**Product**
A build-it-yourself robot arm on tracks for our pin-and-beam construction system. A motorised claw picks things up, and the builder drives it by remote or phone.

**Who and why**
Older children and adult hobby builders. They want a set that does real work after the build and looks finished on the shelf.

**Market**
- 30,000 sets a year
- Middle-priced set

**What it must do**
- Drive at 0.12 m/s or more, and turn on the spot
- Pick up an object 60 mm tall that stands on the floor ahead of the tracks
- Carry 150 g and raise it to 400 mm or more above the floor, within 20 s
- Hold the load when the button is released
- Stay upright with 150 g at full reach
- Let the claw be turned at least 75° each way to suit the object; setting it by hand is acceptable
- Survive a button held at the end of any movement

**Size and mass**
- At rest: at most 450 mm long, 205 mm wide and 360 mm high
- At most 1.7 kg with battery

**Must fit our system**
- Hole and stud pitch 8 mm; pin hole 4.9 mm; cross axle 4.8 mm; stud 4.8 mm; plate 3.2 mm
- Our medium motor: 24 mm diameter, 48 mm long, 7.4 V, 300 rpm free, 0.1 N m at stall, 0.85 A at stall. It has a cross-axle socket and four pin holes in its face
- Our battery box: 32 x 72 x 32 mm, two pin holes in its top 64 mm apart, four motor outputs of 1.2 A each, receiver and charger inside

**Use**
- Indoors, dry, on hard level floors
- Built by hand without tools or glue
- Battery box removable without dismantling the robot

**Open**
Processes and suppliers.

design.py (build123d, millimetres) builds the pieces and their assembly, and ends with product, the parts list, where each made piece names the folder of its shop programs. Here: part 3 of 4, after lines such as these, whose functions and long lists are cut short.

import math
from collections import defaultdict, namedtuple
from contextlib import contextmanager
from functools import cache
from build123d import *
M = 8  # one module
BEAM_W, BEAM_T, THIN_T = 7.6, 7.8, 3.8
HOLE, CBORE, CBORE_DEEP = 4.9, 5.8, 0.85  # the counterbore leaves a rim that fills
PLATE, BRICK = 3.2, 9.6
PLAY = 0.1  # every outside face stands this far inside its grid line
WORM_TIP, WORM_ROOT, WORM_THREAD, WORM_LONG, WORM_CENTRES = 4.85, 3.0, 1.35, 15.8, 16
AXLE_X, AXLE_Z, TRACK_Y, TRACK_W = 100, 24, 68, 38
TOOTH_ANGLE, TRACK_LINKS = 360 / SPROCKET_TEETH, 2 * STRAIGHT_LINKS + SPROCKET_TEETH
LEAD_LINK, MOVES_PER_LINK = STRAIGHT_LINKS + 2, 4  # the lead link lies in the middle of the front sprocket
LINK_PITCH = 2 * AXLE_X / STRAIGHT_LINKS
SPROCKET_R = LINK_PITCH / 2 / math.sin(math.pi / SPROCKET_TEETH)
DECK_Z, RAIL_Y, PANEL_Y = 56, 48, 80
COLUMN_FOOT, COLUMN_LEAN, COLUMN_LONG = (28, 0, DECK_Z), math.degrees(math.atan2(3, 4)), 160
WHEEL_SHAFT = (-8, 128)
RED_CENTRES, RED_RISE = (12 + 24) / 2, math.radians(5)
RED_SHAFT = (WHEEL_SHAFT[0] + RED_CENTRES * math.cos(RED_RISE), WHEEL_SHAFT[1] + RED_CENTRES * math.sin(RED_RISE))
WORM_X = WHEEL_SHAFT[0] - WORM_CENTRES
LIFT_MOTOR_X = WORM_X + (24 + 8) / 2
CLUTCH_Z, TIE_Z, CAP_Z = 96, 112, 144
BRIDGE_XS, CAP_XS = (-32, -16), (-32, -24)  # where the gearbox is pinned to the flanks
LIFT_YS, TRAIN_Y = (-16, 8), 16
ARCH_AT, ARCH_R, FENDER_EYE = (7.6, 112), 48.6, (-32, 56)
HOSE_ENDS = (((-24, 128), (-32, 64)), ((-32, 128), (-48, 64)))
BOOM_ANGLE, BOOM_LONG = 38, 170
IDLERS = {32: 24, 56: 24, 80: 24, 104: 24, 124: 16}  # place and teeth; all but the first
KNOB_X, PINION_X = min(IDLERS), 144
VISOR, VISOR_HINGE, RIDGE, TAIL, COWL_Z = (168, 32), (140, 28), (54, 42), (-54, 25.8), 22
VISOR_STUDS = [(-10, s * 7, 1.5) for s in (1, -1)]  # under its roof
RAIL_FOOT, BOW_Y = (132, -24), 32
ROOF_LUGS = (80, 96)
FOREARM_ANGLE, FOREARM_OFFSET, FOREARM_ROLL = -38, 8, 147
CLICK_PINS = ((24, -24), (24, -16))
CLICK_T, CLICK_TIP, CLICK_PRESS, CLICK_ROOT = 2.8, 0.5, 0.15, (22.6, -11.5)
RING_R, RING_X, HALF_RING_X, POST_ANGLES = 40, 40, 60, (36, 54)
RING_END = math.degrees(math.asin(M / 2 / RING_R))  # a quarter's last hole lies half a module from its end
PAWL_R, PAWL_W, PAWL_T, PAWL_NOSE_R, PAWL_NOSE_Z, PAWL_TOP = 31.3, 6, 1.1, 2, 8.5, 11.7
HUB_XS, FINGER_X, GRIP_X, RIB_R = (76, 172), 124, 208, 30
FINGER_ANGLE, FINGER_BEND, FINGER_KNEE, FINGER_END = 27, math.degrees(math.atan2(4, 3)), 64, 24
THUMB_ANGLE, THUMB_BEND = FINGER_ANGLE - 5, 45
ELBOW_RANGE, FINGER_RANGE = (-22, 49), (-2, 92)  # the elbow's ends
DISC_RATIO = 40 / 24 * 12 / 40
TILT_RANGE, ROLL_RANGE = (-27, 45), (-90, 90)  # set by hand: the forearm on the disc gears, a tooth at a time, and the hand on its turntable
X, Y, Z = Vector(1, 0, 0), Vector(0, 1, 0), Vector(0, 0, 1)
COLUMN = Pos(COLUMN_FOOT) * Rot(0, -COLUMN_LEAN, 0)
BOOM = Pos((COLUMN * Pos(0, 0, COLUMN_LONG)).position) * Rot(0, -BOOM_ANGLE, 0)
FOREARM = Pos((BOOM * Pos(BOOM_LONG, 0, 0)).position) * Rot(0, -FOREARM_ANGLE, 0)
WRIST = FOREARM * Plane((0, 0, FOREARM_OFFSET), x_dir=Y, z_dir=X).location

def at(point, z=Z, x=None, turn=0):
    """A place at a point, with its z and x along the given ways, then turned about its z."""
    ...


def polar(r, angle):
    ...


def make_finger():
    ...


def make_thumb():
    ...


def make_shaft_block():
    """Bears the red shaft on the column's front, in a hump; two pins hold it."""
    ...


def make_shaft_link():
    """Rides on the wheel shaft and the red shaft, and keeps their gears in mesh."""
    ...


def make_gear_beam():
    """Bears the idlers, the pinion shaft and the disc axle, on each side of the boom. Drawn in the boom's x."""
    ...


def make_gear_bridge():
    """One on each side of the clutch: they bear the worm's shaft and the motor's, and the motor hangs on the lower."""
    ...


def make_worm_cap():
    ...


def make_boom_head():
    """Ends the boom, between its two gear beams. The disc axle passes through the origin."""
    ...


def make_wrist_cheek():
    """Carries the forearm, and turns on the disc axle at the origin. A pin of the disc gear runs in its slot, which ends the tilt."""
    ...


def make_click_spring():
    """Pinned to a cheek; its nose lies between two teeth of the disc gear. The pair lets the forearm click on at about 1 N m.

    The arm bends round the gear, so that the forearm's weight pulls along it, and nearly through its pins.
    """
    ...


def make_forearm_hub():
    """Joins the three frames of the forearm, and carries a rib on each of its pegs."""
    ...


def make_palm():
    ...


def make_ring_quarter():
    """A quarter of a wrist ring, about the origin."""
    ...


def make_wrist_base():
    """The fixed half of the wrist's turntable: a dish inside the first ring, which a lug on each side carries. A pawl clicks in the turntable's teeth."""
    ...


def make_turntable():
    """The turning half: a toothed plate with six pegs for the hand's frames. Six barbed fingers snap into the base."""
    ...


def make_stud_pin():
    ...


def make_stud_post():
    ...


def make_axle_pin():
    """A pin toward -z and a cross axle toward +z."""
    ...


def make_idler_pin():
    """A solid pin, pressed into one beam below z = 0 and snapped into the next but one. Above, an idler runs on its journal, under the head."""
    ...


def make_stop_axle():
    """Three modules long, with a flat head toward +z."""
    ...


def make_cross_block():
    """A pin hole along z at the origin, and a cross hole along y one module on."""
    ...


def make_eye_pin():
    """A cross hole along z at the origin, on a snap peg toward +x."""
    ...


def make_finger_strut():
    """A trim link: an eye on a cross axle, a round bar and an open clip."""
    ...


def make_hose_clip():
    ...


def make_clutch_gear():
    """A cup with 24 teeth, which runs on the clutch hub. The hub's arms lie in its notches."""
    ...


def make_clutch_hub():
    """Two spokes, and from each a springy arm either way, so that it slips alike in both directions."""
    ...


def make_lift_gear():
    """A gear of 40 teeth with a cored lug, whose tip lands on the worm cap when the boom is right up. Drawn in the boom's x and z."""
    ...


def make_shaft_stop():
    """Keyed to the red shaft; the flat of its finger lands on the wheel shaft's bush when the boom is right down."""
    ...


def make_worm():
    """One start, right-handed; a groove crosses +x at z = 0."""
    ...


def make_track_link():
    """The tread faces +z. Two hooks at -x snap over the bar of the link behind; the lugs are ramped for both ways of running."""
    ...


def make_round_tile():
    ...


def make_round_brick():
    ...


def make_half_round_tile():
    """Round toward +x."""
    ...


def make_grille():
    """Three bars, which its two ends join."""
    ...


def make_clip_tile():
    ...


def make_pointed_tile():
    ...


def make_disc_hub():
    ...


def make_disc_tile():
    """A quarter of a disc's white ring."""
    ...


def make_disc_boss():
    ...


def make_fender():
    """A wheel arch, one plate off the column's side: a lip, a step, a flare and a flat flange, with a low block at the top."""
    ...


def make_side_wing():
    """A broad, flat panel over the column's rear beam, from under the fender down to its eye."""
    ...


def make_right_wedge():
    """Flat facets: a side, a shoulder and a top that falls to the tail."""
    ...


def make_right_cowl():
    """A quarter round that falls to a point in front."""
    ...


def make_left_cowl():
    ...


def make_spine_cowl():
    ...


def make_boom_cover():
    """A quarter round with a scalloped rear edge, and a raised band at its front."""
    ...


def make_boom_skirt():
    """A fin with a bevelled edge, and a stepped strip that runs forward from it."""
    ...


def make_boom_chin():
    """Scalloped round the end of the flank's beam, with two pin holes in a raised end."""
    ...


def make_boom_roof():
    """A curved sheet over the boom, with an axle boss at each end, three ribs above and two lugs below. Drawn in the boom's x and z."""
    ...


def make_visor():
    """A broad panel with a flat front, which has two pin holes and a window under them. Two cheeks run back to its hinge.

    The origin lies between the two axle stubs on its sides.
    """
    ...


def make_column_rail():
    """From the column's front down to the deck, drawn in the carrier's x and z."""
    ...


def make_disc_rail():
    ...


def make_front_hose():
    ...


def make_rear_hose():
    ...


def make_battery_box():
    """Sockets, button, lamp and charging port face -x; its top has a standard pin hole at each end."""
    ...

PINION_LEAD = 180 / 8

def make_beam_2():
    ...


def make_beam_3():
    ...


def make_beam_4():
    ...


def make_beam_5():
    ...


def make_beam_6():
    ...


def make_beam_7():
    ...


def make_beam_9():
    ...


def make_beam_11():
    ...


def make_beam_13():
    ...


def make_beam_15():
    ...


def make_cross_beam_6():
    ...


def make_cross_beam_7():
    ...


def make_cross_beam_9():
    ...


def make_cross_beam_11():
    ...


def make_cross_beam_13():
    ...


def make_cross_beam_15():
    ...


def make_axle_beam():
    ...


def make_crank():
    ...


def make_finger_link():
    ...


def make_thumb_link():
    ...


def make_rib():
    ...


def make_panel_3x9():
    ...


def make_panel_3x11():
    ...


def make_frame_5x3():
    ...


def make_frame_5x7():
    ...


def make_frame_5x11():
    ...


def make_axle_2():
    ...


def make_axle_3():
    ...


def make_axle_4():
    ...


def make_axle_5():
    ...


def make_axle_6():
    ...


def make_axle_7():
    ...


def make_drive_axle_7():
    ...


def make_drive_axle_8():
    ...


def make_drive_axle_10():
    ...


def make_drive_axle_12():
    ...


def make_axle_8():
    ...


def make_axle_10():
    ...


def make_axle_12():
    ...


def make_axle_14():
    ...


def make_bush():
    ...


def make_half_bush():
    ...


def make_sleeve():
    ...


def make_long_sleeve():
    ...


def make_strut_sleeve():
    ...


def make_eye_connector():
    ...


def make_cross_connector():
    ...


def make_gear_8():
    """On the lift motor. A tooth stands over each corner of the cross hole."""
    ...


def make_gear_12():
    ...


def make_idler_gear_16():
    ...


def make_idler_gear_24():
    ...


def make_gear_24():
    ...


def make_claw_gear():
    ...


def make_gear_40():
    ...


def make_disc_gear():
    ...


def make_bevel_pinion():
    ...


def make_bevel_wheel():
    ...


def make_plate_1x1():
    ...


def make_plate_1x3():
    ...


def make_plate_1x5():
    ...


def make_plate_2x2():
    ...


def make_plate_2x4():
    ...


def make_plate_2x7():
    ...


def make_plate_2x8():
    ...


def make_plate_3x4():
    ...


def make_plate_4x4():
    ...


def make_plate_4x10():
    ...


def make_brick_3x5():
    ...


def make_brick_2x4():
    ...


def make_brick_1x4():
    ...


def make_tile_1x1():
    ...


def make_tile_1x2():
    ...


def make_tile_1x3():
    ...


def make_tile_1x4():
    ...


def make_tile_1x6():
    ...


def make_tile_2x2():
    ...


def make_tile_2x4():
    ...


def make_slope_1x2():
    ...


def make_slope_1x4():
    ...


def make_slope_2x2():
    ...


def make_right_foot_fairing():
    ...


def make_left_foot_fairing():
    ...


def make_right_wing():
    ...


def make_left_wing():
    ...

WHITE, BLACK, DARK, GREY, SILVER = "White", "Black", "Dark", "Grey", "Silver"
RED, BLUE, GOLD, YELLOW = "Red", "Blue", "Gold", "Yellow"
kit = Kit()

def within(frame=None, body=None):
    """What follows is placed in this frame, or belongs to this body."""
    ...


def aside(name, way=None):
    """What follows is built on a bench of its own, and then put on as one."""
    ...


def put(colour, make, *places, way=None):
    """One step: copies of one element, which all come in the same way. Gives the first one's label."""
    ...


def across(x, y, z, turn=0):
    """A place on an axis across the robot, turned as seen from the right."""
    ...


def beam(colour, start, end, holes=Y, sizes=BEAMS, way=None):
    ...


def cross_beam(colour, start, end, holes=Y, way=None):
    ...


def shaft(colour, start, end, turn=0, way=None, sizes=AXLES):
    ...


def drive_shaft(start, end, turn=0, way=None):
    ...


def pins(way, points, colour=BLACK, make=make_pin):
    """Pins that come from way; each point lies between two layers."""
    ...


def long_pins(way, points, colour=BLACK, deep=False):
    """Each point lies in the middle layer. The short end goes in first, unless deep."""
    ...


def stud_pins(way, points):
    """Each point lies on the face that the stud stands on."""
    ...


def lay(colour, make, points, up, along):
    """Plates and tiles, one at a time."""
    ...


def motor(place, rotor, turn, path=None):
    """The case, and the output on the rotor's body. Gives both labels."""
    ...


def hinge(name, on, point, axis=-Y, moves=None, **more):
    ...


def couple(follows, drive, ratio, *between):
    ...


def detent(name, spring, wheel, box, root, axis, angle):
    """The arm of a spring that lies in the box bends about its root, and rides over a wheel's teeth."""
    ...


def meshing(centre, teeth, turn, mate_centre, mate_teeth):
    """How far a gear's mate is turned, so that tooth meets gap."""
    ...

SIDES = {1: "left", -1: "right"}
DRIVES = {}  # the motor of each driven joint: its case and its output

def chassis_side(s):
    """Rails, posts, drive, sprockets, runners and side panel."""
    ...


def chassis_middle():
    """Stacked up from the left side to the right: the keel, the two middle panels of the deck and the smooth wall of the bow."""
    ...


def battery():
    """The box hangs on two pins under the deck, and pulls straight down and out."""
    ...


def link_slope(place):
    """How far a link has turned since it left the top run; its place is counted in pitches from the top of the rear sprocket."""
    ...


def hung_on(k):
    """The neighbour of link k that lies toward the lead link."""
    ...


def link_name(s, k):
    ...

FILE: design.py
def track(s):
    """Link after link, forward along the top, round the front sprocket and back. Each one hinges on its neighbour."""
    hinges, links = [Vector(-AXLE_X, s * TRACK_Y, AXLE_Z + SPROCKET_R)], []
    for k in range(TRACK_LINKS):
        along = X.rotate(Axis.Y, link_slope(k))
        with within(body=link_name(s, k)):
            links.append(put(BLACK, make_track_link, at(hinges[k] + along * LINK_PITCH / 2, along.cross(Y), along), way=along.cross(Y)))
        hinges.append(hinges[k] + along * LINK_PITCH)

    # The lead link's bar turns in its notch of the front sprocket, and the last hinge closes the loop
    hinge(link_name(s, LEAD_LINK), f"{SIDES[s]} track", hinges[LEAD_LINK + 1], Y, range=[0, TOOTH_ANGLE], limp=True)
    last = LEAD_LINK + TRACK_LINKS // 2
    for k in [*range(LEAD_LINK + 1, last), *range(LEAD_LINK - 1, last - TRACK_LINKS - 1, -1)]:
        bend = link_slope(k) - link_slope(hung_on(k))
        limits = sorted((k - hung_on(k)) * end - bend for end in (0, TOOTH_ANGLE))
        hinge(link_name(s, k), link_name(s, hung_on(k)), hinges[max(k, hung_on(k)) % TRACK_LINKS], Y, range=[round(v, 3) for v in limits], limp=True)
        kit.joins.append([links[k], links[hung_on(k)], "snap"])
    kit.loops.append({"between": [link_name(s, last - 1), link_name(s, last)], "at": kit.point(*hinges[last]), "axis": [0, 1, 0]})


def track_pose(pitches):
    """The joints of both tracks, when they have run on by so many links."""
    pose = {"left track": -pitches * TOOTH_ANGLE}
    turn = lambda k: link_slope(k + pitches) - link_slope(k)
    for s in SIDES:
        pose |= {link_name(s, k): turn(k) - turn(hung_on(k)) for k in range(TRACK_LINKS)}
        pose[link_name(s, LEAD_LINK)] = turn(LEAD_LINK) - pitches * TOOTH_ANGLE
    return {name: round(value, 3) for name, value in pose.items()}


def drive(start, end, seconds, **arm):
    """The moves of a run from one place to another, counted in links. arm: (from, to) of each joint that moves meanwhile."""
    count = abs(end - start) * MOVES_PER_LINK
    poses = [track_pose(start + (end - start) * n / count) | {name: round(a + (b - a) * n / count, 3) for name, (a, b) in arm.items()} for n in range(count + 1)]
    return [{"move": {name: value for name, value in pose.items() if value != before[name]}, "seconds": seconds / count, "steady": True}
            for before, pose in zip(poses, poses[1:])]

def deck():
    for s in SIDES:
        out, row = Y * s, lambda y, *xs: [(x, s * y, DECK_Z) for x in xs]
        pins(out, row(36, -4))
        put(WHITE, make_panel_3x9, Pos(-60, s * RAIL_Y, DECK_Z))
        put(WHITE, make_panel_3x11, Pos(20, s * RAIL_Y, DECK_Z))
        stud_pins(out, row(60, -76, -60, -44, -4, 12, 44))
        lay(WHITE, make_tile_1x6, row(60, -72, -24, 24), out, X)
        long_pins(X, row(40, 68) + row(56, 68))
        beam(WHITE, *row(32, 68), *row(56, 68), X, way=X)
        if s < 0:
            pins(X, row(M, 72))
        cross_beam(WHITE, *row(8, 76), *row(56, 76), X)
        long_pins(-X, row(40, -100) + row(56, -100))
        for x in (-100, -108):
            beam(WHITE, *row(40, x), *row(56, x), X, way=-X)
    pins(-X, [(-96, y, DECK_Z) for y in (-M, M)])
    beam(WHITE, (-100, -24, DECK_Z), (-100, 24, DECK_Z), X)

    # The bow: two axle blocks and a hanging beam
    pins(X, [(80, y, DECK_Z) for y in (-24, M)], BLUE, make_axle_pin)
    put(WHITE, make_axle_beam, at((84, -24, 48), X, Z))
    with aside("bow block", X):
        beam(WHITE, (76, M, 24), (76, M, 48), X)
        pins(X, [(80, M, 48)], BLUE, make_axle_pin)
        put(WHITE, make_axle_beam, at((84, M, 48), X, Z))
        pins(X, [(80, M, 24), (80, M, 40)])
        beam(WHITE, (84, M, 24), (84, M, 40), X)


# ---------------------------------------------------------------- The column

ELBOW = (0, COLUMN_LONG)
RED_TURN = meshing(ELBOW, 40, BOOM_ANGLE - COLUMN_LEAN, RED_SHAFT, 24)
WHEEL_TURN = meshing(RED_SHAFT, 24, RED_TURN, WHEEL_SHAFT, 12)
WORM_TURN = 24 * WHEEL_TURN
ROTOR_TURN = meshing((WORM_X, 0), 24, WORM_TURN, (LIFT_MOTOR_X, 0), 8) - PINION_LEAD
LIFT_GEARS = {}


def column_front(s, start, end, dark_start, zs):
    """A length of the two front rows, pinned face to face."""
    p = lambda x, z: (x, s * 24, z)
    with aside(f"{SIDES[s]} column front {start}", Y * s):
        cross_beam(DARK, p(-8, dark_start), p(-8, end))
        pins(X, [p(-4, z) for z in zs])
        if start:
            long_pins(X, [p(0, WHEEL_SHAFT[1] + d) for d in (-M, M)])
            long_pins(-X, [p(-8, 152)], deep=True)
            cross_beam(DARK, p(-16, 112), p(-16, 152), way=-X)
        cross_beam(WHITE, p(0, start), p(0, end))
        if start:
            put(BLACK, make_shaft_block, at(p(M, WHEEL_SHAFT[1]), X, Z))


def column_flank(s):
    """The rows of beams on one side, pinned to four beams across their inner face."""
    out, between = Y * s, lambda z, *xs: [(x, s * 20, z) for x in xs]
    tie = lambda z, back, way=None: beam(DARK, (-8, s * 16, z), (back, s * 16, z), way=way)
    tie(48, -40)
    pins(out, between(48, -8, -16, -24, -32))
    for x, start in ((-16, -8), (-24, 40), (-32, 32)):
        beam(DARK, (x, s * 24, start), (x, s * 24, start + 14 * M), way=out)
    column_front(s, 0, 64, 16, (24, 56))
    pins(-out, between(16, -8, -16) + between(80, -16, -24, -32) + between(TIE_Z, -32))
    for z, back in ((16, -48), (80, -48), (TIE_Z, -32)):
        tie(z, back, -out)
    pins(out, between(80, -8, -48) + between(TIE_Z, WHEEL_SHAFT[0]))
    long_pins(out, [(-48, s * 24, 16)])
    column_front(s, 80, COLUMN_LONG, 80, (88, 104))
    cross_beam(WHITE, (-48, s * 24, 16), (-48, s * 24, 128), way=out)
    pins(out, [(0, s * 28, 0), (-16, s * 28, -8)])


def lift_gearbox():
    """Threaded piece by piece on the worm's shaft. The worm and its bushes touch, and float 0.3 between two thrust pads."""
    on_worm = lambda z: at((WORM_X, 0, z), Z, X, WORM_TURN)
    flipped = lambda z: at((0, 0, z), -Z, X)
    foot, worm_z = CLUTCH_Z - 1.5 * M, WHEEL_SHAFT[1]
    step = (WORM_LONG + THIN_T) / 2
    with within(body="lift worm"):
        drive_shaft((WORM_X, 0, foot), (WORM_X, 0, CAP_Z + M / 2), WORM_TURN)
        LIFT_GEARS["worm"] = put(GREY, make_worm, on_worm(worm_z), way=Z)
        for way in (1, -1):
            put(GREY, make_half_bush, on_worm(worm_z + way * step), way=Z * way)
        put(GREY, make_bush, on_worm(worm_z - step - (THIN_T + BEAM_T) / 2), way=-Z)
    LIFT_GEARS["cap"] = put(DARK, make_worm_cap, flipped(CAP_Z), way=Z)
    put(DARK, make_gear_bridge, Pos(0, 0, CLUTCH_Z + M), way=-Z)
    with within(body="lift worm"):
        hub = put(GREY, make_clutch_hub, on_worm(CLUTCH_Z), way=-Z)
        LIFT_GEARS["clutch"] = put(WHITE, make_clutch_gear, on_worm(CLUTCH_Z), way=-Z)
        kit.joins.append([hub, LIFT_GEARS["clutch"], "clamp"])
    with within(body="lift rotor"), aside("motor shaft", -Z):
        shaft(BLACK, (LIFT_MOTOR_X, 0, foot - M), (LIFT_MOTOR_X, 0, foot + 3 * M), ROTOR_TURN)
        LIFT_GEARS["motor"] = put(BLACK, make_gear_8, at((LIFT_MOTOR_X, 0, CLUTCH_Z), Z, X, ROTOR_TURN), way=Z)
    put(DARK, make_gear_bridge, flipped(CLUTCH_Z - M), way=-Z)
    pins(-Z, [(LIFT_MOTOR_X, y, foot) for y in (-M, M)])
    for s in SIDES:
        pins(Y * s, [(x, s * 20, z) for z, xs in ((CLUTCH_Z - M, BRIDGE_XS), (CLUTCH_Z + M, BRIDGE_XS), (CAP_Z, CAP_XS)) for x in xs])


def cross_shafts():
    """The wheel shaft and the red shaft, which a link holds in mesh. A red bush and the lower stop show between the gears."""
    wheel = lambda y: across(WHEEL_SHAFT[0], y, WHEEL_SHAFT[1], WHEEL_TURN)
    red = lambda y: across(RED_SHAFT[0], y, RED_SHAFT[1], RED_TURN)
    ends = lambda x, z: [(x, y, z) for y in (-28, 28)]
    put(BLACK, make_shaft_link, across(WHEEL_SHAFT[0], 2 * M, WHEEL_SHAFT[1], math.degrees(RED_RISE)))
    with within(body="wheel shaft"):
        drive_shaft(*ends(*WHEEL_SHAFT), WHEEL_TURN, -Y)
        put(BLACK, make_gear_12, wheel(LIFT_YS[1]), way=-Y)
    with within(body="red shaft"):
        drive_shaft(*ends(*RED_SHAFT), RED_TURN, -Y)
        put(BLACK, make_gear_24, red(LIFT_YS[1]), way=-Y)
    with within(body="wheel shaft"):
        LIFT_GEARS["wheel"] = put(BLACK, make_gear_24, wheel(0), way=-Y)
        LIFT_GEARS["wheel bush"] = put(BLACK, make_bush, wheel(-M), way=-Y)
        LIFT_GEARS["wheel shaft"] = put(BLACK, make_gear_12, wheel(LIFT_YS[0]), way=-Y)
    with within(body="red shaft"):
        put(RED, make_bush, red(0), way=-Y)
        LIFT_GEARS["low stop"] = put(RED, make_shaft_stop, red(-M), way=-Y)
        LIFT_GEARS["red shaft"] = put(BLACK, make_gear_24, red(LIFT_YS[0]), way=-Y)


def column_core():
    """Motor, slip clutch, worm and two cross shafts, 240 to 1. Each group is pushed into the left flank, and the right one closes over them."""
    column_flank(1)
    pins(-Y, [(-M, TRAIN_Y + M / 2, COLUMN_LONG)])
    LIFT_GEARS["sun"] = put(BLACK, make_gear_40, across(0, TRAIN_Y, COLUMN_LONG))
    with aside("lift gearbox", -Y):
        lift_gearbox()
    with aside("cross shafts", -Y):
        cross_shafts()
    with aside("front frame", -Y):
        put(DARK, make_frame_5x11, at((0, 0, 48), X, Z))
        for s in SIDES:
            pins(Y * s, [(0, s * 20, 16)])
            long_pins(Y * s, [(0, s * 24, z) for z in (48, 64, 80)])
    with aside("rear frame", -Y):
        put(WHITE, make_frame_5x7, at((-48, 0, 48), X, Z))
        for s in SIDES:
            pins(Y * s, [(-48, s * 20, z) for z in (32, 48)])
    with aside("right column flank", -Y):
        column_flank(-1)
    DRIVES["elbow"] = motor(at((LIFT_MOTOR_X, 0, CLUTCH_Z - 1.5 * M)), "lift rotor", ROTOR_TURN, [Z * -9, X * 60])  # through the front frame
    for make in (make_right_wing, make_left_wing):
        put(WHITE, make, at((-52, 0, 0), -X, Z))
    hinge("red shaft", "carrier", (RED_SHAFT[0], 0, RED_SHAFT[1]))
    hinge("wheel shaft", "carrier", (WHEEL_SHAFT[0], 0, WHEEL_SHAFT[1]))
    hinge("lift worm", "carrier", (WORM_X, 0, WHEEL_SHAFT[1]), Z)
    hinge("lift rotor", "carrier", (LIFT_MOTOR_X, 0, CLUTCH_Z), Z)
    couple("wheel shaft", "red shaft", -24 / 12, LIFT_GEARS["wheel shaft"], LIFT_GEARS["red shaft"])
    couple("lift worm", "wheel shaft", 24, LIFT_GEARS["worm"], LIFT_GEARS["wheel"])
    couple("lift rotor", "lift worm", -24 / 8, LIFT_GEARS["motor"], LIFT_GEARS["clutch"])


def column_struts():
    """Two dummy rams in the column's front, and the flexible rails beside it."""
    low, high, cross = 32, 104, 112
    for s in SIDES:
        beam(WHITE, (0, s * 32, 16), (0, s * 32, 80), way=Y * s)
        with within(Pos()), aside(f"{SIDES[s]} column rail", Z):
            put(WHITE, make_column_rail, across(0, s * 32, 0))
            put(WHITE, make_eye_pin, at((52, s * 32, DECK_Z + M), X, -Z))
        put(WHITE, make_cross_block, at((0, s * 32, cross), Y, X), way=Z)
        with aside(f"{SIDES[s]} strut bracket", X):
            put(DARK, make_axle_beam, at((0, s * 16, high), Y, Z))
            put(BLUE, make_axle_pin, at((0, s * 12, high), Y * s), way=Y * -s)
    shaft(BLACK, (0, -40, cross), (0, 40, cross), way=-Y)
    for s in SIDES:
        put(WHITE, make_half_bush, across(0, s * 38, cross))
        with aside(f"{SIDES[s]} strut", [Y * (-s * M), X * 100]):
            shaft(DARK, (M, s * M, 20), (M, s * M, 116))
            put(RED, make_strut_sleeve, Pos(M, s * M, low + 2.5 * M), way=-Z)
            put(RED, make_cross_block, at((0, s * M, low), Y, X))
            pins(Y * s, [(0, s * 12, low)])
            put(DARK, make_cross_block, at((0, s * M, high), Y, X))
            put(RED, make_bush, Pos(M, s * M, cross))


def column_trim():
    face = lambda layer, y, *zs: [(M / 2 + layer * PLATE, y, z) for z in zs]
    stud_pins(X, face(0, 16, 8, 24, 72) + face(0, -16, 8, 24, 72))
    lay(WHITE, make_plate_2x7, face(0, 0, 12) + face(1, 0, 12), X, Y)
    lay(GOLD, make_tile_1x2, [point for y in (-M, 0, M) for point in face(2, y, 12)], X, Z)
    for s in SIDES:
        lay(WHITE, make_tile_2x2, face(2, s * 20, 12), X, Z)
        lay(WHITE, make_plate_2x8, face(0, s * 20, 52), X, Z)
        lay(DARK, make_half_round_tile, face(1, s * 24, 24, 48, 72), X, Y * -s)
        lay(WHITE, make_tile_1x2, face(1, s * 24, 36, 60), X, Z)
        lay(WHITE, make_pointed_tile, face(1, s * 24, 80), X, Z)
        lay(WHITE, make_tile_1x6, face(1, s * 16, 44), X, Z)
        lay(WHITE, make_tile_1x1, face(1, s * 16, 72), X, Z)
        lay(WHITE, make_clip_tile, face(1, s * 16, 80), X, Z)

    # Right: dark tiles behind the fender's arch, the side wing, the foot fairing and a block of tiles
    right = lambda layer, *points: [(x, -28 - layer * PLATE, z) for x, z in points]
    stud_pins(-Y, right(0, (-16, 72), (-32, 72), (-32, 96), (-32, 120), (-32, 136), (-24, 152), (-16, 144), (-8, 144)))
    lay(BLACK, make_tile_2x4, right(0, (-20, 76)), -Y, X)
    lay(BLACK, make_tile_2x4, right(0, (-36, 100), (-36, 132)), -Y, Z)
    lay(BLACK, make_tile_2x2, right(0, (-20, 148)), -Y, X)
    lay(BLACK, make_tile_1x3, right(0, (-8, 144)), -Y, Z)
    for make in (make_right_foot_fairing, make_side_wing):
        put(WHITE, make, across(0, -28, 0))
    pins(-Y, right(0, FENDER_EYE, (0, 128)), BLUE, make_axle_pin)
    put(WHITE, make_fender, across(0, -28 - PLATE, 0))
    put(WHITE, make_axle_beam, across(0, -32, 128, 180))
    stud_pins(-Y, right(0, (-24, 88), (0, 96), (-24, 112), (-24, 128)))
    lay(WHITE, make_plate_3x4, right(0, (-12, 96)), -Y, X)
    lay(WHITE, make_plate_2x4, right(0, (-20, 124)), -Y, Z)
    lay(WHITE, make_tile_1x4, right(1, (-24, 108), (-16, 108)), -Y, Z)
    lay(WHITE, make_tile_1x2, right(1, (-20, 88)), -Y, X)
    lay(WHITE, make_slope_1x2, right(1, (-4, 88), (-4, 96), (-4, 104)), -Y, X)
    lay(WHITE, make_slope_2x2, right(1, (-20, 132)), -Y, Z)

    # Left: shoulder block, two ribbed hoses, foot fairing
    left = lambda layer, *points: [(x, 28 + layer * PLATE, z) for x, z in points]
    put(WHITE, make_left_foot_fairing, at((0, 28, 0), Y, X))
    for name, make, ends in (("front hose", make_front_hose, HOSE_ENDS[0]), ("rear hose", make_rear_hose, HOSE_ENDS[1])):
        with aside(name, Y):
            put(DARK, make, across(0, 32, 0))
            for (x, z), way in zip(ends, (Z, -Z)):
                put(DARK, make_eye_pin, at((x, 32, z), Z, -Y), way=way)
    stud_pins(Y, left(0, (-32, 56), (0, 96), (-16, 128), (-8, 144)))
    lay(DARK, make_plate_2x2, left(0, (-36, 52)), Y, X)
    lay(WHITE, make_plate_2x2, left(0, (-4, 100)), Y, X)
    lay(WHITE, make_slope_2x2, left(1, (-4, 100)), Y, X)
    lay(WHITE, make_plate_2x4, left(0, (-12, 140)), Y, Z)
    lay(WHITE, make_brick_2x4, left(1, (-12, 140)), Y, Z)
    with aside("shoulder block", Y):
        lay(DARK, make_plate_4x4, left(4, (-12, 140)), Y, X)
        lay(GOLD, make_round_brick, left(1, (0, 128), (0, 152)), Y, X)
        lay(BLACK, make_brick_1x4, left(5, (0, 140)), Y, Z)
        lay(BLACK, make_tile_1x4, left(8, (0, 140)), Y, Z)
        lay(DARK, make_plate_3x4, left(5, (-16, 140)) + left(6, (-16, 140)), Y, Z)
        lay(GOLD, make_round_tile, left(7, *[(x, z) for x in (-8, -16, -24) for z in (128, 152)]), Y, X)
        lay(SILVER, make_plate_2x2, left(7, (-12, 140)), Y, X)
        lay(SILVER, make_slope_2x2, left(8, (-12, 140)), Y, -X)
        lay(SILVER, make_tile_1x2, left(7, (-24, 140)), Y, Z)


# ---------------------------------------------------------------- The boom

TRAIN = {}  # the gear of each shaft in the train from the column to the disc joint


def train_turns():
    turns, before = {}, (0, 40, COLUMN_LEAN - BOOM_ANGLE)
    for x, teeth in (*IDLERS.items(), (PINION_X, 24)):
        turns[x] = meshing((before[0], 0), before[1], before[2], (x, 0), teeth)
        before = x, teeth, turns[x]
    return turns


TURNS = train_turns()
DISC_TURN = meshing((BOOM_LONG, 0), 40, FOREARM_ANGLE - BOOM_ANGLE, (PINION_X, 0), 12)
TURNS[PINION_X] = min((TURNS[PINION_X] + 360 / 24 * k for k in range(2)), key=lambda turn: abs((turn - DISC_TURN + 15) % 30 - 15))


def boom_layer(y, way):
    """Five beams on one side of the boom's spine."""
    put(BLACK, make_gear_beam, across(0, y, 0), way=way)
    for up in (1, -1):
        beam(BLACK, (40, y, up * M), (136, y, up * M), way=way)
        start = 48 if up < 0 and y in LIFT_YS else 32  # short of the red shaft's gear
        cross_beam(BLACK, (start, y, up * 2 * M), (112, y, up * 2 * M), way=way)


def boom_core():
    """Three layers of beams, the two lift gears and the pinion shaft."""
    posts, row = (64, 112), lambda y, z, *xs: [(x, y, z) for x in xs]
    beam(BLACK, (posts[0], 0, -16), (posts[0], 0, 16))
    long_pins(Y, [(posts[0], 0, z) for z in (-16, -8, 0, 8, 16)], deep=True)
    boom_layer(M, Y)
    long_pins(-Y, [(x, 0, z) for x in (40, 56) for z in (-8, 8)] + [(posts[1], 0, z) for z in (-16, 0, 16)]
              + [(PINION_X - M, 0, z) for z in (-8, 0, 8)] + [(ROOF_LUGS[0], 0, 16)])
    for z in (-M, M):
        beam(BLACK, (-M, 0, z), (56, 0, z), way=-Y)
    beam(BLACK, (posts[1], 0, -16), (posts[1], 0, 16), way=-Y)
    put(DARK, make_boom_head, across(BOOM_LONG, 0, 0), way=-Y)
    beam(DARK, (BOOM_LONG, -16, 16), (BOOM_LONG, 16, 16), Z)
    put(WHITE, make_spine_cowl, Pos(0, 0, COWL_Z))
    put(WHITE, make_boom_roof, across(0, 0, 0), way=-Y)
    pins(Y, [(M, 4, -M), (-M, 4, M)])
    put(BLACK, make_lift_gear, across(0, LIFT_YS[1], 0))
    pins(-Y, [(ROOF_LUGS[1], -4, 16)] + [(24, -4, z) for z in (-M, M)])
    long_pins(-Y, [(M, -M, M), (-M, -M, -M)])
    boom_layer(-M, -Y)
    for z in (-M, M):
        beam(BLACK, (-M, -M, z), (24, -M, z), way=-Y)
    LIFT_GEARS["boom"] = put(BLACK, make_lift_gear, across(0, LIFT_YS[0], 0))
    with within(body="pinion shaft"):
        on_shaft = lambda y: across(PINION_X, y, 0, TURNS[PINION_X])
        drive_shaft((PINION_X, -28, 0), (PINION_X, 28, 0), TURNS[PINION_X], -Y)
        TRAIN[PINION_X] = put(BLACK, make_gear_24, on_shaft(TRAIN_Y))
        put(DARK, make_bush, on_shaft(-TRAIN_Y))
        TRAIN["pinion"] = [put(BLACK, make_gear_12, on_shaft(s * 24)) for s in SIDES][0]

    # The right flank, on a layer of spacers
    pins(-Y, row(-12, -8, 72, 120) + row(-12, 16, 32) + row(-12, 0, 96))
    long_pins(-Y, row(-16, 0, 48), RED)
    long_pins(-Y, row(-16, 16, 48), BLUE)
    beam(BLACK, *row(-16, -8, 40, 120))
    cross_beam(BLACK, *row(-16, 0, 32, 112), way=-Y)
    beam(WHITE, *row(-16, 16, 24, 72))
    pins(-Y, row(-20, 0, 64, 80))
    pins(-Y, row(-20, 16, 56), BLUE)
    pins(-Y, row(-20, 16, 72), BLUE, make_stud_pin)
    with aside("boom flank", -Y):
        cross_beam(WHITE, *row(-24, 0, 32, 96))
        with within(body="knob"):
            put(BLUE, make_stop_axle, at((KNOB_X, -4 * M - CBORE_DEEP, 0), Y, X), way=Y)
            for y in (-32, -40):
                put(WHITE, make_bush, across(KNOB_X, y, 0), way=-Y)
        pins(Z, row(-24, 4, 40, 56))
        beam(WHITE, *row(-24, 8, 24, 72), Z)
    pins(-Y, row(-20, 16, 24, 40), GREY)
    cross_beam(WHITE, *row(-24, 16, -8, 40))
    beam(WHITE, *row(-24, 16, 48, 56))


# The black hoses under the boom: their points, and the ones that carry a clip. The second starts in a hole of the column.
HOSE_ROOT = [(0, 24, 144), (0, 30, 144), (2, 37, 143), (9, 40, 140)]
HOSES = (([(24, -24, 6), (20, -26, 0), (17, -30, -8), (26, -31, -20), (33, -24, -33), (47, -19, -38), (62, -15, -34), (78, -11, -28), (88, -8, -19)], (3, 6)),
         ([(22, 35, -27), (34, 32, -33), (45, 26, -35), (58, 21, -31), (76, 12, -28), (85, 9, -25), (88, 8, -19)], (1, 3)),
         ([(104, 8, -19), (104, 10, -28), (109, 11, -36), (119, 10, -36), (124, 6, -26), (123, 0, -14)], (2,)))


def hose_way(points, n):
    return (Vector(points[n + 1]) - Vector(points[n - 1])).normalized()


def boom_trim():
    # The idlers, from the column's fixed gear to the pinion shaft
    for n, (x, teeth) in enumerate(IDLERS.items(), 1):
        with within(body=f"idler {n}"):
            TRAIN[x] = put(BLACK, {16: make_idler_gear_16, 24: make_idler_gear_24}[teeth], across(x, TRAIN_Y, 0, TURNS[x]), way=Y)
        pins(Y, [(x, TRAIN_Y - M / 2, 0)], BLUE, make_idler_pin)

    # Left: a tiled plate over the idlers
    pins(Y, [(x, 12, -16) for x in (48, 96)], BLACK, make_stud_post)
    lay(WHITE, make_plate_4x10, [(84, 20, -4)], Y, X)
    tiles = lambda make, *points: lay(WHITE, make, [(x, 20 + PLATE, z) for x, z in points], Y, X)
    tiles(make_tile_2x4, (60, -12), (60, 4), (92, -12), (92, 4))
    tiles(make_tile_2x2, (116, -12), (116, 4))
    long_pins(Y, [(x, 16, 16) for x in (48, 96)])
    cross_beam(WHITE, (32, 24, 16), (112, 24, 16))

    for make in (make_boom_skirt, make_boom_chin):
        put(WHITE, make, across(0, -20, 0))
    put(WHITE, make_boom_cover, Pos(0, 0, M / 2))
    put(WHITE, make_right_cowl, Pos(0, 0, 2.5 * M))
    for make in (make_right_wedge, make_left_cowl):
        put(WHITE, make, Pos(0, 0, COWL_Z))
    with aside("visor", X):
        put(WHITE, make_visor, Pos(VISOR[0], 0, VISOR[1]))
        lay(GOLD, make_round_brick, [(VISOR[0] + x, y, VISOR[1] + z) for x, y, z in VISOR_STUDS], -Z, X)
    for (x, z), half, colour, ends in ((TAIL, 20, BLACK, ((8, WHITE, make_sleeve), (16, WHITE, make_bush))), (RIDGE, 16, WHITE, ((14, WHITE, make_half_bush),)),
                                       (VISOR_HINGE, 28, BLACK, ((24, GOLD, make_sleeve),))):
        shaft(colour, (x, -half, z), (x, half, z), way=-Y)
        for s in SIDES:
            for y, end_colour, make in ends:
                put(end_colour, make, across(x, s * y, z))
    for points, clips in HOSES:
        for n in clips:
            put(GREY, make_hose_clip, at(points[n], hose_way(points, n)), way=Y * math.copysign(1, points[n][1]))

    # The bowed rails run from the visor's sides to a block on each end of a bracket under the boom's head
    for s in SIDES:
        put(WHITE, make_cross_connector, at((VISOR[0], s * BOW_Y, VISOR[1]), X, Y * -s), way=Y * s)
        put(WHITE, make_disc_rail, across(0, s * BOW_Y, 0), way=[X * -9, Y * (s * 40)])
    x, z = RAIL_FOOT
    with aside("rail bracket", -Z):
        beam(GREY, (x, -24, z + M), (x, 24, z + M), Z)
        pins(-Z, [(x, s * 16, z + M / 2) for s in SIDES])
        beam(GREY, (x, -16, z), (x, 16, z), Z)
        pins(-Z, [(x, s * 24, z + M / 2) for s in SIDES], BLUE, make_axle_pin)
        for s in SIDES:
            put(GREY, make_axle_beam, at((x, s * BOW_Y, z), Z, Y * -s))


# ---------------------------------------------------------------- The forearm and the claw

FACES = [WRIST * Rot(0, 0, FOREARM_ROLL + 120 * k) for k in range(3)]  # x: outward, y: across the face
FINGERS = ("claw", "thumb", "second finger")
CLAW_WORM_TURN = -24 * FINGER_ANGLE


def hand():
    """The rear hub with the motor, on three frames and the turntable; then the claw and its trim. Gives the turntable."""
    rear = HUB_XS[0]
    with within(FACES[0]):
        put(DARK, make_forearm_hub, Pos(0, 0, rear))
        pins(-Z, [(0, y, rear - M / 2) for y in (-M, M)])
        DRIVES["claw"] = motor(Pos(0, 0, rear - M / 2), "claw worm", CLAW_WORM_TURN)
    for face in FACES:
        with within(face):
            long_pins(-Z, [(WORM_CENTRES, y, rear) for y in (-M, M)], deep=True)
            put(DARK, make_frame_5x3, at((WORM_CENTRES, 0, rear - 2 * M), X, Z))
    with within(FACES[0]):
        table = put(DARK, make_turntable, Pos(0, 0, RING_X + M / 2 + PLAY), way=-Z)
    claw()
    hand_trim()
    return table


def wrist_rings():
    """The base, the full ring on its two lugs, four round posts with white caps behind it, and the half ring on four rods. Gives the base."""
    on_ring = lambda angle, z: Pos(*polar(RING_R, angle), z)
    joint = lambda angle: (angle - RING_END, angle + RING_END)
    link = lambda angle, z: on_ring(angle - RING_END, z) * Rot(0, 0, 90 + angle)
    rods = (RING_END, *joint(90), 180 - RING_END)
    base = put(GREY, make_wrist_base, Pos(0, 0, RING_X - M / 2))
    put(BLACK, make_axle_2, *[on_ring(a, RING_X - M / 2) for a in (180 + RING_END, -RING_END)], way=Z)
    put(WHITE, make_axle_5, *[on_ring(a, RING_X + M) for a in rods[::3]], way=Z)
    for quarter in range(0, 360, 90):
        put(WHITE, make_ring_quarter, Rot(0, 0, quarter) * Pos(0, 0, RING_X), way=Z)
    put(DARK, make_axle_5, *[on_ring(a, RING_X + M) for a in joint(90)], way=Z)
    put(GREY, make_axle_beam, link(90, RING_X - M), way=-Z)
    put(BLACK, make_axle_2, *[on_ring(a, RING_X) for a in joint(270)], way=Z)
    put(WHITE, make_thumb_link, link(270, RING_X - 6), way=-Z)
    for quarter in (0, 90):
        for a in POST_ANGLES:
            put(BLACK, make_axle_3, on_ring(quarter + a, RING_X - M), way=-Z)
            put(DARK, make_sleeve, on_ring(quarter + a, RING_X - M), way=-Z)
            put(WHITE, make_sleeve, on_ring(quarter + a, RING_X - 2 * M), way=-Z)
        put(WHITE, make_ring_quarter, Rot(0, 0, quarter) * Pos(0, 0, HALF_RING_X), way=Z)
    put(GOLD, make_half_bush, *[on_ring(a, HALF_RING_X + 6) for a in rods if not 45 < a < 90], way=Z)
    return base


def wrist(table):
    """The hand snaps into the base, and turns in it."""
    with aside("wrist rings", -Z):
        base = wrist_rings()
    kit.joins.append([table, base, "snap"])
    pawl = [[-M / 2, -PAWL_R - 2, 2.5], [M / 2, 2 - PAWL_R, 1.5 * M]]
    detent("wrist pawl", base, table, pawl, (0, -PAWL_R - PAWL_T / 2, RING_X - M / 2 + 2.5), X, 6)
    hinge("wrist roll", "forearm", (0, 0, RING_X), Z, "hand", range=list(ROLL_RANGE), holds_by=[table, base])
    kit.stops += [{"joint": "wrist roll", "at": end, "between": [table, base]} for end in ROLL_RANGE]


def finger(thumb):
    """Drawn about its pivot, along its first straight; z runs across it."""
    knee = Pos(FINGER_KNEE, 0) * Rot(0, 0, -(THUMB_BEND if thumb else FINGER_BEND))
    end = knee * Pos(FINGER_END, 0)
    both = lambda colour, make, place, z: [put(colour, make, place * Pos(0, 0, side * z)) for side in (1, -1)]
    put(DARK, make_thumb if thumb else make_finger, Pos())
    put(BLACK, make_axle_3, Pos(3 * M, 0), end, way=Z)
    put(BLACK, make_axle_2, Pos(5 * M, 0), way=Z)
    put(BLACK, make_axle_3 if thumb else make_axle_4, knee, way=Z)
    both(DARK, make_crank, Pos(), M)
    both(SILVER, make_finger_strut, Pos(5 * M, 0), 6)
    both(SILVER, make_finger_strut, knee, 6)
    if thumb:
        both(SILVER, make_half_bush, knee, 10)
        with aside("thumb tip", Z):
            put(WHITE, make_thumb_link, end * Pos(0, 0, 6))
            put(BLACK, make_axle_4, end * Pos(M, 0), way=-Z)
            put(DARK, make_sleeve, end * Pos(M, 0), way=-Z)
        put(WHITE, make_thumb_link, end * Pos(0, 0, -6))
        both(WHITE, make_half_bush, end, 10)
        both(DARK, make_axle_beam, end * Pos(M, 0), 12)
        return
    both(SILVER, make_sleeve, knee, 12)
    put(WHITE, make_finger_link, end * Pos(0, 0, 6))
    put(BLACK, make_axle_3, end * Pos(M, 0), way=-Z)
    put(BLACK, make_axle_2, end * Pos(3 * M, 0), way=-Z)
    put(BLACK, make_axle_4, end * Pos(4 * M, 0), way=-Z)
    put(DARK, make_axle_beam, end * Pos(3 * M, 0), way=-Z)
    put(WHITE, make_finger_link, end * Pos(0, 0, -6))
    both(DARK, make_axle_beam, end * Pos(4 * M, 0), 12)
    both(WHITE, make_half_bush, end, 10)
    both(DARK, make_finger_strut, end * Pos(M, 0), 10)


def claw():
    """A worm on the forearm's axis turns three wheels, one on each finger's axle."""
    rear, front = HUB_XS
    with within(FACES[0], "claw worm"):
        shaft(BLACK, (0, 0, rear - 1.5 * M), (0, 0, front + M / 2), CLAW_WORM_TURN, Z)
        on_shaft = lambda along: Pos(0, 0, FINGER_X + along) * Rot(0, 0, CLAW_WORM_TURN)
        spacers = ((16, make_long_sleeve), (32, make_long_sleeve), (42, make_half_bush))  # the acetal half bushes take the worm's thrust to the hubs
        for along, make in reversed(spacers):
            put(DARK, make, on_shaft(-along), way=Z)
        worm = put(GREY, make_worm, on_shaft(0), way=Z)
        for along, make in spacers:
            put(DARK, make, on_shaft(along), way=Z)
    hinge("claw worm", "hand", (0, 0, FINGER_X), Z)
    for face in FACES:
        with within(face):
            put(DARK, make_frame_5x11, at((WORM_CENTRES, 0, FINGER_X), X, Z))
            pins(Z, [(WORM_CENTRES, y, front - M / 2) for y in (-M, M)])
    with within(FACES[0]):
        put(DARK, make_forearm_hub, Pos(0, 0, front))
        pins(Z, [(0, y, front + M / 2) for y in (-M, M)])
        put(SILVER, make_palm, Pos(0, 0, front + M))

    # The worm's thread meets each wheel a third of a pitch further on, so two wheels have their teeth set off
    for face, name in zip(FACES, FINGERS):
        make = make_gear_24 if name == "claw" else make_claw_gear
        pivot = at((WORM_CENTRES, 0, FINGER_X), Y, Z, THUMB_ANGLE if name == "thumb" else FINGER_ANGLE)
        with within(face, name):
            wheel = put(BLACK, make, pivot, way=X)
            with aside(name, X), within(face * pivot):
                finger(name == "thumb")
            put(BLACK, make_axle_5, pivot, way=Y)
            hinge(name, "hand", pivot.position, Y, **({"range": list(FINGER_RANGE)} if name == "claw" else {}))
        if name == "claw":
            couple("claw worm", name, -24, worm, wheel)
        else:
            couple(name, "claw worm", -1 / 24, wheel, worm)


def side_rib():
    """A lower rib, with a block of three layers and a connector beside a blue pin."""
    crest, down = RIB_R + M / 2, math.copysign(1, -kit.way(Y).Z)
    put(DARK, make_rib, at((RIB_R, 0, HUB_XS[0]), X, Z))
    stud_pins(X, [(crest, 0, z) for z in (92, 100)])
    for layer, (colour, make) in enumerate(((DARK, make_plate_2x2), (SILVER, make_plate_2x2), (SILVER, make_tile_2x2))):
        lay(colour, make, [(crest + layer * PLATE, -down * M / 2, 96)], X, Z)
    pins(Y * -down, [(RIB_R, -down * M / 2, 108)], BLUE, make_stud_pin)
    pins(X, [(crest, 0, 116)])
    put(DARK, make_cross_block, at((RIB_R + M, 0, 116), X, -Z))

def top_rib():
    """Two holed beams deep, with a dark tile behind, a brick-built silver hump and a nose, and two small cylinders on its side."""
    crest, upper = RIB_R + M / 2, RIB_R + M
    on = lambda layer, *zs: [(upper + M / 2 + layer * PLATE, 0, z) for z in zs]
    cross_beam(DARK, (RIB_R, 0, HUB_XS[0]), (RIB_R, 0, HUB_XS[1]), X)
    pins(X, [(crest, 0, z) for z in (108, 156)])
    cross_beam(DARK, (upper, 0, HUB_XS[0]), (upper, 0, HUB_XS[1]), X)
    stud_pins(X, on(0, 92, 124, 140, 172))
    for colour, make, points in ((DARK, make_tile_1x4, on(0, 96)), (SILVER, make_plate_1x3, on(0, 124)), (SILVER, make_plate_1x1, on(1, 116)),
                                 (DARK, make_round_tile, on(2, 116)), (SILVER, make_slope_1x2, on(1, 128) + on(0, 144)), (DARK, make_tile_1x3, on(0, 164))):
        lay(colour, make, points, X, Z)
    for z, long, rings in ((164, 2, ((156, SILVER, make_sleeve),)), (100, 4, ((92, SILVER, make_bush), (84, DARK, make_sleeve)))):
        put(DARK, make_eye_pin, at((upper, M, z), Z, -Y))
        shaft(BLACK, (upper, M, z + M / 2 - long * M), (upper, M, z + M / 2), way=-Z)
        for ring_z, colour, make in rings:
            put(colour, make, Pos(upper, M, ring_z), way=-Z)


def hand_trim():
    for face in FACES:
        with within(face):
            on = lambda layer, *points: [(WORM_CENTRES + M / 2 + layer * PLATE, y, z) for y, z in points]
            stud_pins(X, on(0, *[(y, z) for y in (-16, 16) for z in (68, 84, 100, 116, 132)]))
            lay(DARK, make_plate_1x5, on(0, (0, 68)), X, Y)
            lay(DARK, make_slope_1x2, on(1, *[(y, 72) for y in (-M, 0, M)]), X, Z)
            lay(DARK, make_brick_3x5, on(0, (0, 92)), X, Y)
            lay(YELLOW, make_grille, on(3, (0, 88)), X, Z)
            lay(DARK, make_tile_1x1, on(3, (0, 100)), X, Z)
            for s in SIDES:
                lay(SILVER, make_grille, on(3, (s * 12, 84)), X, Y)
                lay(SILVER, make_slope_2x2, on(3, (s * 12, 96)), X, Z)
                lay(DARK, make_plate_1x5, on(0, (s * 16, 124)), X, Z)
                lay(DARK, make_round_tile, on(1, (s * 16, 108)), X, Z)
                lay(SILVER, make_slope_1x4, on(1, (s * 16, 128)), X, Z)
    for n, face in enumerate(FACES, 1):
        with within(face * Rot(0, 0, 60)), aside(f"rib {n}", X):
            (top_rib if face is FACES[2] else side_rib)()


def forearm():
    with within(WRIST):
        with within(body="hand"):
            table = hand()
        wrist(table)
    return {s: put(DARK, make_wrist_cheek, across(0, s * 16, 0)) for s in SIDES}


def discs(cheeks):
    """The disc gears are keyed to their axle; the forearm turns on it, and a click spring on each side holds it to them."""
    stop_pins, springs = {}, {}
    with within(body="discs"):
        drive_shaft((0, -48, 0), (0, 48, 0), way=-Y)
        for s in SIDES:
            with aside(f"{SIDES[s]} disc gear", Y * s):
                TRAIN[s] = put(BLACK, make_disc_gear, across(0, s * 24, 0))
                stop_pins[s] = pins(Y * -s, [(M, s * 20, 0)], BLUE, make_axle_pin)
    for s, side in SIDES.items():
        pins(Y * s, [(x, s * 20, z) for x, z in CLICK_PINS[:1]], BLUE)
        pins(Y * s, [(x, s * 20, z) for x, z in CLICK_PINS[1:]])
        springs[s] = put(DARK, make_click_spring, across(0, s * 24, 0))
        x, z = CLICK_ROOT
        detent(f"{side} click", springs[s], TRAIN[s], [[2 * M, z, -M / 2], [3.5 * M, 1.5 * M, M / 2]], (x, s * 24, z), Y, 6)
    hinge("forearm tilt", "discs", (0, 0, 0), moves="forearm", range=list(TILT_RANGE), after={"elbow": 22}, holds_by=[springs[-1], TRAIN[-1]])
    kit.stops += [{"joint": "forearm tilt", "at": end, "between": [cheeks[-1], stop_pins[-1]]} for end in TILT_RANGE]
    with within(body="discs"):
        for s in SIDES:
            on_axle = lambda y, turn=0: at((0, s * y, 0), Y * s, X, turn)
            put(DARK, make_disc_hub, on_axle(32))
            for turn in range(0, 360, 90):
                put(WHITE, make_disc_tile, on_axle(34.4, turn))
            put(DARK, make_disc_boss, on_axle(34.4))
            put(GOLD, make_half_bush, on_axle(46))


# ---------------------------------------------------------------- The whole robot, in the order of building


def build():
    chassis_side(1)
    with within(COLUMN), aside("column", -Y):
        column_core()
    chassis_middle()
    with aside("right chassis side", -Y):
        chassis_side(-1)
    for s in SIDES:
        track(s)
    deck()
    with within(COLUMN):
        column_struts()
    with within(BOOM, "boom"), aside("boom", Z):
        boom_core()
    with within(COLUMN):
        drive_shaft((0, -44, COLUMN_LONG), (0, 36, COLUMN_LONG), way=-Y)
        pins(-Y, [(-M, -28, COLUMN_LONG)], BLUE, make_axle_pin)
        put(WHITE, make_axle_beam, across(0, -32, COLUMN_LONG, 180))
        for y in (-40, 32):
            put(WHITE, make_bush, across(0, y, COLUMN_LONG))
        column_trim()
    with within(BOOM), aside("forearm", X), within(FOREARM, "forearm"):
        cheeks = forearm()
    with within(FOREARM, "forearm"):
        discs(cheeks)
    with within(BOOM, "boom"):
        boom_trim()
        hinge("elbow", "carrier", (0, 0, 0), moves="boom", range=list(ELBOW_RANGE))
        kit.stops.append({"joint": "elbow", "at": ELBOW_RANGE[1], "between": [LIFT_GEARS["boom"], LIFT_GEARS["cap"]]})
        kit.stops.append({"joint": "elbow", "at": ELBOW_RANGE[0], "between": [LIFT_GEARS["low stop"], LIFT_GEARS["wheel bush"]]})
        hinge("disc joint", "boom", (BOOM_LONG, 0, 0), moves="discs", range=[DISC_RATIO * end for end in ELBOW_RANGE])
        couple("red shaft", "elbow", -40 / 24, LIFT_GEARS["red shaft"], LIFT_GEARS["boom"])
        drive, mate, mate_teeth = "elbow", LIFT_GEARS["sun"], -40  # seen from the boom, the column's gear turns backward
        for n, (x, teeth) in enumerate(IDLERS.items(), 1):
            hinge(f"idler {n}", "boom", (x, TRAIN_Y, 0))
            couple(f"idler {n}", drive, -mate_teeth / teeth, TRAIN[x], mate)
            drive, mate, mate_teeth = f"idler {n}", TRAIN[x], teeth
        hinge("pinion shaft", "boom", (PINION_X, 0, 0))
        hinge("knob", "boom", (KNOB_X, -3 * M, 0))  # trim: it turns freely and drives nothing
        couple("pinion shaft", drive, -mate_teeth / 24, TRAIN[PINION_X], mate)
        couple("disc joint", "pinion shaft", -12 / 40, TRAIN[1], TRAIN["pinion"])
    battery()


if __name__ == "__main__":
    build()
    assembly = Compound(children=[
        *[place * make_axle_2() for place in kit.places["Black axle 2"]],  # Black axle 2
        *[place * make_axle_3() for place in kit.places["Black axle 3"]],  # Black axle 3
        *[place * make_axle_3() for place in kit.places["Grey axle 3"]],  # Grey axle 3
        *[place * make_axle_4() for place in kit.places["Black axle 4"]],  # Black axle 4
        *[place * make_axle_4() for place in kit.places["White axle 4"]],  # White axle 4
        *[place * make_axle_5() for place in kit.places["Black axle 5"]],  # Black axle 5
        *[place * make_axle_5() for place in kit.places["Dark axle 5"]],  # Dark axle 5
        *[place * make_axle_5() for place in kit.places["White axle 5"]],  # White axle 5
        *[place * make_axle_6() for place in kit.places["Grey axle 6"]],  # Grey axle 6
        *[place * make_axle_7() for place in kit.places["Black axle 7"]],  # Black axle 7
        *[place * make_axle_8() for place in kit.places["Black axle 8"]],  # Black axle 8
        *[place * make_axle_10() for place in kit.places["Black axle 10"]],  # Black axle 10
        *[place * make_axle_12() for place in kit.places["Dark axle 12"]],  # Dark axle 12
        *[place * make_axle_14() for place in kit.places["Black axle 14"]],  # Black axle 14
        *[place * make_axle_beam() for place in kit.places["Dark axle beam"]],  # Dark axle beam
        *[place * make_axle_beam() for place in kit.places["Grey axle beam"]],  # Grey axle beam
        *[place * make_axle_beam() for place in kit.places["White axle beam"]],  # White axle beam
        *[place * make_axle_pin() for place in kit.places["Blue axle pin"]],  # Blue axle pin
        *[place * make_battery_box() for place in kit.places["Grey battery box"]],  # Grey battery box
        *[place * make_beam_2() for place in kit.places["Grey beam 2"]],  # Grey beam 2
        *[place * make_beam_2() for place in kit.places["White beam 2"]],  # White beam 2
        *[place * make_beam_3() for place in kit.places["Black beam 3"]],  # Black beam 3
        *[place * make_beam_3() for place in kit.places["Dark beam 3"]],  # Dark beam 3
        *[place * make_beam_3() for place in kit.places["Grey beam 3"]],  # Grey beam 3
        *[place * make_beam_3() for place in kit.places["White beam 3"]],  # White beam 3
        *[place * make_beam_4() for place in kit.places["Dark beam 4"]],  # Dark beam 4
        *[place * make_beam_4() for place in kit.places["White beam 4"]],  # White beam 4
        *[place * make_beam_5() for place in kit.places["Black beam 5"]],  # Black beam 5
        *[place * make_beam_5() for place in kit.places["Dark beam 5"]],  # Dark beam 5
        *[place * make_beam_5() for place in kit.places["Grey beam 5"]],  # Grey beam 5
        *[place * make_beam_6() for place in kit.places["Dark beam 6"]],  # Dark beam 6
        *[place * make_beam_7() for place in kit.places["Grey beam 7"]],  # Grey beam 7
        *[place * make_beam_7() for place in kit.places["White beam 7"]],  # White beam 7
        *[place * make_beam_9() for place in kit.places["Black beam 9"]],  # Black beam 9
        *[place * make_beam_9() for place in kit.places["Dark beam 9"]],  # Dark beam 9
        *[place * make_beam_9() for place in kit.places["White beam 9"]],  # White beam 9
        *[place * make_beam_11() for place in kit.places["Black beam 11"]],  # Black beam 11
        *[place * make_beam_11() for place in kit.places["Dark beam 11"]],  # Dark beam 11
        *[place * make_beam_13() for place in kit.places["Black beam 13"]],  # Black beam 13
        *[place * make_beam_13() for place in kit.places["Dark beam 13"]],  # Dark beam 13
        *[place * make_beam_15() for place in kit.places["Dark beam 15"]],  # Dark beam 15
        *[place * make_bevel_pinion() for place in kit.places["Grey bevel pinion"]],  # Grey bevel pinion
        *[place * make_bevel_wheel() for place in kit.places["Grey bevel wheel"]],  # Grey bevel wheel
        *[place * make_boom_chin() for place in kit.places["White boom chin"]],  # White boom chin
        *[place * make_boom_cover() for place in kit.places["White boom cover"]],  # White boom cover
        *[place * make_boom_head() for place in kit.places["Dark boom head"]],  # Dark boom head
        *[place * make_boom_roof() for place in kit.places["White boom roof"]],  # White boom roof
        *[place * make_boom_skirt() for place in kit.places["White boom skirt"]],  # White boom skirt
        *[place * make_brick_1x4() for place in kit.places["Black brick 1x4"]],  # Black brick 1x4
        *[place * make_brick_2x4() for place in kit.places["White brick 2x4"]],  # White brick 2x4
        *[place * make_brick_3x5() for place in kit.places["Dark brick 3x5"]],  # Dark brick 3x5
        *[place * make_bush() for place in kit.places["Black bush"]],  # Black bush
        *[place * make_bush() for place in kit.places["Dark bush"]],  # Dark bush
        *[place * make_bush() for place in kit.places["Grey bush"]],  # Grey bush
        *[place * make_bush() for place in kit.places["Red bush"]],  # Red bush
        *[place * make_bush() for place in kit.places["Silver bush"]],  # Silver bush
        *[place * make_bush() for place in kit.places["White bush"]],  # White bush
        *[place * make_claw_gear() for place in kit.places["Black claw gear"]],  # Black claw gear
        *[place * make_click_spring() for place in kit.places["Dark click spring"]],  # Dark click spring
        *[place * make_clip_tile() for place in kit.places["White clip tile"]],  # White clip tile
        *[place * make_clutch_gear() for place in kit.places["White clutch gear"]],  # White clutch gear
        *[place * make_clutch_hub() for place in kit.places["Grey clutch hub"]],  # Grey clutch hub
        *[place * make_column_rail() for place in kit.places["White column rail"]],  # White column rail
        *[place * make_crank() for place in kit.places["Dark crank"]],  # Dark crank
        *[place * make_cross_beam_6() for place in kit.places["Dark cross beam 6"]],  # Dark cross beam 6
        *[place * make_cross_beam_6() for place in kit.places["White cross beam 6"]],  # White cross beam 6
        *[place * make_cross_beam_7() for place in kit.places["Dark cross beam 7"]],  # Dark cross beam 7
        *[place * make_cross_beam_7() for place in kit.places["White cross beam 7"]],  # White cross beam 7
        *[place * make_cross_beam_9() for place in kit.places["Black cross beam 9"]],  # Black cross beam 9
        *[place * make_cross_beam_9() for place in kit.places["White cross beam 9"]],  # White cross beam 9
        *[place * make_cross_beam_11() for place in kit.places["Black cross beam 11"]],  # Black cross beam 11
        *[place * make_cross_beam_11() for place in kit.places["Dark cross beam 11"]],  # Dark cross beam 11
        *[place * make_cross_beam_11() for place in kit.places["White cross beam 11"]],  # White cross beam 11
        *[place * make_cross_beam_13() for place in kit.places["Dark cross beam 13"]],  # Dark cross beam 13
        *[place * make_cross_beam_15() for place in kit.places["Dark cross beam 15"]],  # Dark cross beam 15
        *[place * make_cross_beam_15() for place in kit.places["White cross beam 15"]],  # White cross beam 15
        *[place * make_cross_block() for place in kit.places["Dark cross block"]],  # Dark cross block
        *[place * make_cross_block() for place in kit.places["Red cross block"]],  # Red cross block
        *[place * make_cross_block() for place in kit.places["White cross block"]],  # White cross block
        *[place * make_cross_connector() for place in kit.places["White cross connector"]],  # White cross connector
        *[place * make_disc_boss() for place in kit.places["Dark disc boss"]],  # Dark disc boss
        *[place * make_disc_gear() for place in kit.places["Black disc gear"]],  # Black disc gear
        *[place * make_disc_hub() for place in kit.places["Dark disc hub"]],  # Dark disc hub
        *[place * make_disc_rail() for place in kit.places["White disc rail"]],  # White disc rail
        *[place * make_disc_tile() for place in kit.places["White disc tile"]],  # White disc tile
        *[place * make_drive_axle_7() for place in kit.places["Black drive axle 7"]],  # Black drive axle 7
        *[place * make_drive_axle_8() for place in kit.places["Black drive axle 8"]],  # Black drive axle 8
        *[place * make_drive_axle_10() for place in kit.places["Black drive axle 10"]],  # Black drive axle 10
        *[place * make_drive_axle_12() for place in kit.places["Black drive axle 12"]],  # Black drive axle 12
        *[place * make_eye_connector() for place in kit.places["Grey eye connector"]],  # Grey eye connector
        *[place * make_eye_pin() for place in kit.places["Dark eye pin"]],  # Dark eye pin
        *[place * make_eye_pin() for place in kit.places["White eye pin"]],  # White eye pin
        *[place * make_fender() for place in kit.places["White fender"]],  # White fender
        *[place * make_finger() for place in kit.places["Dark finger"]],  # Dark finger
        *[place * make_finger_link() for place in kit.places["White finger link"]],  # White finger link
        *[place * make_finger_strut() for place in kit.places["Dark finger strut"]],  # Dark finger strut
        *[place * make_finger_strut() for place in kit.places["Silver finger strut"]],  # Silver finger strut
        *[place * make_forearm_hub() for place in kit.places["Dark forearm hub"]],  # Dark forearm hub
        *[place * make_frame_5x3() for place in kit.places["Dark frame 5x3"]],  # Dark frame 5x3
        *[place * make_frame_5x7() for place in kit.places["Black frame 5x7"]],  # Black frame 5x7
        *[place * make_frame_5x7() for place in kit.places["White frame 5x7"]],  # White frame 5x7
        *[place * make_frame_5x11() for place in kit.places["Dark frame 5x11"]],  # Dark frame 5x11
        *[place * make_front_hose() for place in kit.places["Dark front hose"]],  # Dark front hose
        *[place * make_gear_8() for place in kit.places["Black gear 8"]],  # Black gear 8
        *[place * make_gear_12() for place in kit.places["Black gear 12"]],  # Black gear 12
